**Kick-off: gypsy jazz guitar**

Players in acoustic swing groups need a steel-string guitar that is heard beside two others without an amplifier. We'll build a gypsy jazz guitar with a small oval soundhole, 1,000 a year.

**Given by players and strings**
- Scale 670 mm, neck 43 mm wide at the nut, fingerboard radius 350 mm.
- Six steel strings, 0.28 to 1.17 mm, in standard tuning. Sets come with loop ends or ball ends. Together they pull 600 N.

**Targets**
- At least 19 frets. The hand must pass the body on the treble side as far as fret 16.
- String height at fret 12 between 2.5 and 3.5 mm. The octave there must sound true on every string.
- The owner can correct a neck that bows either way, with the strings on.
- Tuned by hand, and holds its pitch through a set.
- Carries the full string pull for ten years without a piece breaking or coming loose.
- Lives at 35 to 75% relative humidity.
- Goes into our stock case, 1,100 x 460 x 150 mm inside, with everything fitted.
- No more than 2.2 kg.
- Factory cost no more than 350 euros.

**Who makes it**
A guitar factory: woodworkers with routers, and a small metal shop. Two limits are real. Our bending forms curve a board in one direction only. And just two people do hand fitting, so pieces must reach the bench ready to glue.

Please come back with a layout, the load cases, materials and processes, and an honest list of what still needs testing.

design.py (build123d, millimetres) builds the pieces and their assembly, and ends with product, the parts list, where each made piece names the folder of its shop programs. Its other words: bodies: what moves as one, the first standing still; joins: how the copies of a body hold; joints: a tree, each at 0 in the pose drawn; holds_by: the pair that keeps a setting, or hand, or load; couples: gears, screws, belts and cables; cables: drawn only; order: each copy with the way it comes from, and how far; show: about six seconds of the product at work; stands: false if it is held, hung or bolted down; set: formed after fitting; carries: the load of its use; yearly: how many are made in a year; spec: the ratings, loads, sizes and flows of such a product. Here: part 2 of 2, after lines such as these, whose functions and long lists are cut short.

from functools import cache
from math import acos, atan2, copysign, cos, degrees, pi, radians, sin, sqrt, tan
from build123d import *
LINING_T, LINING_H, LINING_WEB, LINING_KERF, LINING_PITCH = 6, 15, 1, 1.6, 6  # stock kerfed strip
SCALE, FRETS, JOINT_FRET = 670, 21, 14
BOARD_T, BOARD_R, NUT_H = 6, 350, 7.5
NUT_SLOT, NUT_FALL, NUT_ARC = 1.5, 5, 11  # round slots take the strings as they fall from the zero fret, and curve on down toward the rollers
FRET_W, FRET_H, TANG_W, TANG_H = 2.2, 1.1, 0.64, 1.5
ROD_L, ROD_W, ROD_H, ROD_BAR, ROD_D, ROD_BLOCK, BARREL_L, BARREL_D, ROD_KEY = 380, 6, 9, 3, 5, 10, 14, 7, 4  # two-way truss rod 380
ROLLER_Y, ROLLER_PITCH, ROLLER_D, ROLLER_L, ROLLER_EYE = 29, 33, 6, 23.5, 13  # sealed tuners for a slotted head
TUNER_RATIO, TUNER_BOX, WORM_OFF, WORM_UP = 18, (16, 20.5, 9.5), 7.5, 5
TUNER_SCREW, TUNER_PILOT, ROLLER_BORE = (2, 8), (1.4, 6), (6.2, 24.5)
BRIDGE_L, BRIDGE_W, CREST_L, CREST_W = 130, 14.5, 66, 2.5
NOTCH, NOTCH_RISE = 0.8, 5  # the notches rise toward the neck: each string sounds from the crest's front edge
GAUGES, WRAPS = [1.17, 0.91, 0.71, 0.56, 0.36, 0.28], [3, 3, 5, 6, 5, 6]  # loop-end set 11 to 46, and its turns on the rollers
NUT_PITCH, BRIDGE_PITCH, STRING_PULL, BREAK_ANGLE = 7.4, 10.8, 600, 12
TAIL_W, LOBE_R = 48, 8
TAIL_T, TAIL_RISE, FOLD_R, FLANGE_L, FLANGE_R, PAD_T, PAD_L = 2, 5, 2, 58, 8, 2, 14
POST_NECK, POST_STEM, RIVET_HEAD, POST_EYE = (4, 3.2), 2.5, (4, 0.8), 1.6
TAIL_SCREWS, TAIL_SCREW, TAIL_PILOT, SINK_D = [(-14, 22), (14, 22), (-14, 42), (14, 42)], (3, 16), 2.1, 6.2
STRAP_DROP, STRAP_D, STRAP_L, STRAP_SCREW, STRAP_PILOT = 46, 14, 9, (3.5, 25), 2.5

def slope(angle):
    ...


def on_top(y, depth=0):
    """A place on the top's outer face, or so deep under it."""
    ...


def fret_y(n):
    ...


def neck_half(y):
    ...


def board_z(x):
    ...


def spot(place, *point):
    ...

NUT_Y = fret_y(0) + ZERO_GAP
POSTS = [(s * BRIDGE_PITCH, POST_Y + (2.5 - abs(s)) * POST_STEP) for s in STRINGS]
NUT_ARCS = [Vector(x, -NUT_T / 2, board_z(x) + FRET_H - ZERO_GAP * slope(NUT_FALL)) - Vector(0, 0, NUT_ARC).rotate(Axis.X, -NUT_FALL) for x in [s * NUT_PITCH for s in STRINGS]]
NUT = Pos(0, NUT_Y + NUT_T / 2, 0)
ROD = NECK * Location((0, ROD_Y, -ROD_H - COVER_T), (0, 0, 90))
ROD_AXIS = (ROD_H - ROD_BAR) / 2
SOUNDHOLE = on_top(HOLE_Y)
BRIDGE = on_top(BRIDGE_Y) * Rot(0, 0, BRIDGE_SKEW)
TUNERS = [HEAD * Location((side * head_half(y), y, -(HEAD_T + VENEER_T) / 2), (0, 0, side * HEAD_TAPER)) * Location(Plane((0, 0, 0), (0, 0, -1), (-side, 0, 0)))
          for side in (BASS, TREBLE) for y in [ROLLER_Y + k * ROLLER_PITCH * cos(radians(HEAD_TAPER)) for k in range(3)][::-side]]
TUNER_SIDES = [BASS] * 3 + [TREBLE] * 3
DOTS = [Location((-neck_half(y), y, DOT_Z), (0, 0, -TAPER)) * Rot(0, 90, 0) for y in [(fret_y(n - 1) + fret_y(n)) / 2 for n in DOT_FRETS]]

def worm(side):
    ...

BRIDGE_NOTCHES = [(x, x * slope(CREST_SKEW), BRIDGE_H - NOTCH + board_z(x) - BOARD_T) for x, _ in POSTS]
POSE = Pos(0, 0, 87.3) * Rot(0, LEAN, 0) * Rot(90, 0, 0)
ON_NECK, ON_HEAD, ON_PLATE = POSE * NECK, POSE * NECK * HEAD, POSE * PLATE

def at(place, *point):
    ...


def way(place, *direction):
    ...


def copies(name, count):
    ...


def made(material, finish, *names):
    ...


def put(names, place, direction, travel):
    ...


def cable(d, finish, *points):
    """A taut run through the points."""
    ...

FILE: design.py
def string(k):
    """Loop and silk at the post, the run over bridge, zero fret and nut, and the turns on the roller."""
    d, side, tuner = GAUGES[k], TUNER_SIDES[k], ON_NECK * TUNERS[k]
    finish = "nickel silver" if k < 4 else "steel"
    x, y = POSTS[k]
    neck_z, loop_r, coil_r = TAIL_T + 1, (POST_NECK[0] + d) / 2, (ROLLER_D + d) / 2
    start, silk = (spot(ON_PLATE, x, y + dy, neck_z) for dy in (LOBE_R - 1, LOBE_R + 14))
    loop = [(0, LOBE_R - 1, 0, -1), (loop_r, 0, 0, -1), (0, -loop_r, -1, 0), (-loop_r, 0, 0, 1), (0, LOBE_R - 1, 0, 1)]
    coil = [(-coil_r * cos(a), -side * coil_r * sin(a), ROLLER_EYE + (WRAPS[k] - q / 4) * d * (-1 if k in (2, 3) else 1), sin(a), -side * cos(a))
            for q in range(4 * WRAPS[k] + 1) for a in [radians(90 * q)]]
    _, notch_y, notch_z = BRIDGE_NOTCHES[k]
    crest = [spot(POSE * BRIDGE, x, notch_y + v, notch_z + d + v * slope(NOTCH_RISE)) for v in (-CREST_W / 2, CREST_W / 2)]
    zero = spot(ON_NECK, NUT_ARCS[k].X, fret_y(0), board_z(NUT_ARCS[k].X) + FRET_H + d / 2)
    slot, nut_r = ON_NECK * NUT * Pos(NUT_ARCS[k]), NUT_ARC + d / 2
    _, far, low = spot(slot.inverse() * tuner, *coil[0][:3])
    leave = atan2(far, low) - acos(nut_r / sqrt(far**2 + low**2))
    nut = [spot(slot, 0, nut_r * sin(a), nut_r * cos(a)) for a in (radians(NUT_FALL), (radians(NUT_FALL) + leave) / 2, leave)]
    return [{"d": d, "finish": finish, "through": [["guitar", at(ON_PLATE, x + u, y + v, neck_z), way(ON_PLATE, du, dv, 0)] for u, v, du, dv in loop]},
            *cable(d + 0.7, "red silk", start, silk),
            *cable(d, finish, silk, *crest, zero, *nut, spot(tuner, *coil[0][:3])),
            {"d": d, "finish": finish, "through": [["guitar", at(tuner, *p[:3]), way(tuner, *p[3:], 0)] for p in coil]}]


UP, DOWN = (0, 0, 1), (0, 0, -1)
HANDS = ["bass", "treble"]
LININGS = [f"{plate} {hand} lining" for plate in ("Top", "Back") for hand in HANDS]
BINDINGS = [f"{plate} {hand} binding" for plate in ("Top", "Back") for hand in HANDS]
HALVES = [f"Top {hand} half" for hand in HANDS]
UNDER_TOP = [f"Top brace {n}" for n in (1, 2, 3, 4)]
ON_BACK = [f"Back brace {n}" for n in (1, 2, 3, 4)]
FRET_NAMES = ["Zero fret"] + [f"Fret {n}" for n in range(1, FRETS + 1)]
SEAMS = copies("Seam strip", 4) + ["Tail seam strip-1"]
UNITS = [[f"{hand} tuner {part}-{n}" for part in ("housing", "roller", "button")] for hand in ("Bass", "Treble") for n in (1, 2, 3)]
NOTES = ["low E", "A", "D", "G", "B", "high E"]
TRUSS_ROD = f"two-way truss rod {ROD_L} mm, 6 x 9, hexagon key 4"
GLUED = {  # each piece, and what it is glued to
    "Bass side-1": ["Neck block-1", "End block-1", "Treble side-1"],
    "Treble side-1": ["Neck block-1", "End block-1"],
    **{f"{plate} {hand} lining-1": [f"{hand.title()} side-1", *(f"{plate} brace {n}-1" for n in (1, 2, 3, 4))] for plate in ("Top", "Back") for hand in HANDS},
    **{bar: ["Top brace 1-1", "Top brace 2-1"] for bar in copies("Bridge bar", 2)},
    "Back-1": ["Neck block-1", "End block-1", *SEAMS, *(f"{n}-1" for n in ON_BACK + LININGS if n.startswith("Back"))],
    **{f"Top {hand} half-1": ["Neck block-1", "End block-1", "Rosette-1", f"Top {hand} lining-1", *(f"{n}-1" for n in UNDER_TOP),
                              f"Bridge bar-{k}", f"Soundhole strip-{k}", f"Moustache-{k}"] for k, hand in enumerate(HANDS, 1)},
    **{f"{plate} {hand} binding-1": [f"{hand.title()} side-1", f"{plate} {hand} lining-1", f"Top {hand} half-1" if plate == "Top" else "Back-1"] for plate in ("Top", "Back") for hand in HANDS},
    "Neck-1": ["Neck block-1", "Channel cover-1", "Fingerboard-1", "Head veneer-1", "Heel cap-1", "Nut-1"],
    "Fingerboard-1": ["Top bass half-1", "Top treble half-1", "Channel cover-1", *copies("Side dot", 6)],
    "Tailpiece-1": ["Tailpiece insert-1", "Felt pad-1"],
}

product = {
    "name": "Oval-hole gypsy jazz guitar",
    "yearly": 1000,
    "pieces": {
        **made("spruce", "spruce", *HALVES, *UNDER_TOP, *ON_BACK, "Bridge bar", "Soundhole strip"),
        **made("mahogany", "mahogany", "Neck", "Neck block", "End block", "Channel cover", "Seam strip", "Tail seam strip"),
        **made("rosewood", "rosewood", "Fingerboard", "Head veneer", "Heel cap", "Bridge", "Moustache", "Tailpiece insert"),
        **made("plywood", "rosewood", "Back", "Bass side", "Treble side"),  # laminated in their forms from thin veneers, and faced with rosewood
        **made("ABS", "#2c2c2e plastic", "Rosette"),
        **made("ABS", "black plastic", *BINDINGS),
        **made("ABS", "white plastic", "Side dot"),
        **made("phenolic laminate", "#eee8d8 plastic", "Nut"),
        **made("brass C260", "chrome", "Tailpiece"),
        **made("brass C360", "chrome", "Strap button"),
        **made("felt", "black felt", "Felt pad"),
        "String post": {"folder": "string_post", "material": "brass C260", "finish": "nickel", "set": True},
        **{name: {"bought": f"medium fret wire {FRET_W} x {FRET_H}, barbed tang, radius {BOARD_R}, cut to {2 * neck_half(fret_y(n)):.1f}", "material": "nickel silver", "finish": "nickel"} for n, name in enumerate(FRET_NAMES)},
        **{name: {"bought": f"kerfed guitar lining strip {LINING_T} x {LINING_H}, mahogany, 750 long", "material": "mahogany", "finish": "mahogany"} for name in LININGS},
        "Truss rod bar": {"bought": TRUSS_ROD, "material": "steel", "finish": "steel", "grams": 58},
        "Truss rod screw": {"bought": TRUSS_ROD, "material": "steel", "finish": "black steel", "grams": 58},
        **{f"{hand.title()} tuner {part}": {"bought": f"guitar tuning machine {TUNER_RATIO}:1, sealed worm gear, for a slotted head, {hand} side", "material": material, "finish": finish, "grams": grams}
           for hand in HANDS for part, material, finish, grams in (("housing", "zinc alloy", "black paint", 15), ("roller", "steel", "black steel", 6), ("button", "ABS", "black plastic", 4))},
        "Tuner screw": {"bought": "WOOD {}x{}".format(*TUNER_SCREW), "finish": "black steel"},
        "Tailpiece screw": {"bought": "WOOD {}x{}".format(*TAIL_SCREW), "finish": "nickel"},
        "Strap screw": {"bought": "WOOD {}x{}".format(*STRAP_SCREW), "finish": "nickel"},
    },
    "bodies": {"guitar": ["Neck block-1"], "truss rod": ["Truss rod screw-1"],
               **{f"{note} roller": [unit[1]] for note, unit in zip(NOTES, UNITS)}, **{f"{note} button": [unit[2]] for note, unit in zip(NOTES, UNITS)}},
    "joins": [*([piece, other, "glue"] for piece, others in GLUED.items() for other in others),
              ["Top bass half-1", "Top treble half-1", "glue"],
              *(["Bridge-1", f"{half}-1", "rests"] for half in HALVES),  # it floats, pressed on by the strings and not by its weight
              *([f"{name}-1", "Fingerboard-1", "press"] for name in FRET_NAMES),
              *([name, "Tailpiece-1", "stake"] for name in copies("String post", 6))],
    "joints": [
        {"name": "truss rod", "type": "hinge", "on": "guitar", "moves": "truss rod", "at": at(POSE * ROD, 0, 0, ROD_AXIS), "axis": way(POSE * ROD, 1, 0, 0), "range": [-720, 720],
         "holds_by": ["Truss rod screw-1", "Truss rod bar-1"]},  # a self-locking screw that bows its bar and the neck; the range is its rating, not a stop
        *({"name": f"{note} {part}", "type": "hinge", "on": "guitar", "moves": f"{note} {part}", "at": at(axis, 0, 0, 0), "axis": way(axis, *UP), "holds_by": [copy, unit[0]]}
          for note, unit, place, side in zip(NOTES, UNITS, TUNERS, TUNER_SIDES)
          for part, copy, axis in (("button", unit[2], ON_NECK * place * worm(side)), ("roller", unit[1], ON_NECK * place)))],
    "couples": [{"follows": f"{note} roller", "drive": f"{note} button", "ratio": -side / TUNER_RATIO, "between": unit[1:]} for note, unit, side in zip(NOTES, UNITS, TUNER_SIDES)],
    "cables": [run for k in range(6) for run in string(k)],
    "order": [
        {"put": ["Neck block-1"]},
        put("Bass side-1", POSE, (0, 1, 0), 30),
        put("End block-1", POSE, UP, 110),
        put("Treble side-1", POSE, UP, 110),
        *(put(f"{name}-1", POSE, UP if name.startswith("Top") else DOWN, 40) for name in LININGS),
        {"group": "back", "steps": [{"put": ["Back-1"]}, put([f"{n}-1" for n in ON_BACK], POSE, UP, 30), put(SEAMS, POSE, UP, 30)]},
        put("@back", POSE, DOWN, 40),
        {"group": "top", "steps": [{"put": ["Top bass half-1"]}, put("Top treble half-1", POSE, (1, 0, 0), 30), put("Rosette-1", POSE * SOUNDHOLE, UP, 20),
                                   put(copies("Bridge bar", 2) + copies("Soundhole strip", 2), POSE, DOWN, 20), put("Top brace 1-1", POSE * on_top(0), DOWN, 15),
                                   put([f"{n}-1" for n in UNDER_TOP[1:]], POSE * SOUNDHOLE, DOWN, 15)]},
        put("@top", POSE, UP, 50),
        *(put(f"{name}-1", POSE, UP if name.startswith("Top") else DOWN, 30) for name in BINDINGS),
        {"group": "neck", "steps": [{"put": ["Neck-1"]}, put("Head veneer-1", ON_HEAD, UP, 20), put("Heel cap-1", POSE, DOWN, 20)]},
        put("@neck", POSE, UP, 100),
        put(["Truss rod bar-1", "Truss rod screw-1"], ON_NECK, UP, 30),
        put("Channel cover-1", ON_NECK, UP, 20),
        put("Fingerboard-1", ON_NECK, UP, 30),
        put([f"{name}-1" for name in FRET_NAMES], ON_NECK, UP, 15),
        put(copies("Side dot", 6), ON_NECK * DOTS[0], DOWN, 15),
        put("Nut-1", ON_NECK, UP, 20),
        *(step for k, unit in enumerate(UNITS) for step in (put(unit, ON_NECK * TUNERS[k], DOWN, 35), put(copies("Tuner screw", 12)[2 * k:2 * k + 2], ON_NECK * TUNERS[k], DOWN, 20))),
        {"group": "tailpiece", "steps": [{"put": ["Tailpiece-1"]}, put(copies("String post", 6), ON_PLATE, UP, 15), put("Tailpiece insert-1", ON_PLATE, UP, 15), put("Felt pad-1", ON_PLATE, DOWN, 15)]},
        put("@tailpiece", POSE, (0, -1, 1), 40),
        put(copies("Tailpiece screw", 4), POSE, (0, -1, 0), 30),
        put("Strap button-1", POSE, (0, -1, 0), 20),
        put("Strap screw-1", POSE, (0, -1, 0), 35),
        put("Bridge-1", POSE * BRIDGE, UP, 30),
        put(copies("Moustache", 2), POSE * BRIDGE, UP, 20)],
    "show": [{"move": {f"{note} button": 720 for note in NOTES[:3]}, "seconds": 2}, {"move": {f"{note} button": 720 for note in NOTES[3:]}, "seconds": 2},
             {"move": {f"{note} button": 0 for note in NOTES}, "seconds": 2}],

    "carries": [{"on": ["Bridge-1"], "newtons": round(STRING_PULL * sin(radians(BREAK_ANGLE))), "way": way(POSE * BRIDGE, *DOWN)}],
    "stands": False,  # the player holds it
    "spec": {"grams": 1900, "loads": [{"on": "Tailpiece-1", "newtons": STRING_PULL, "way": way(ON_PLATE, 0, 1, 0), "at": at(ON_PLATE, 0, POSTS[2][1], TAIL_T)},
                                      {"on": "Neck-1", "newtons": STRING_PULL, "way": way(ON_NECK, 0, -1, 0), "at": at(ON_NECK, 0, NUT_Y, BOARD_T + FRET_H)}]},
}
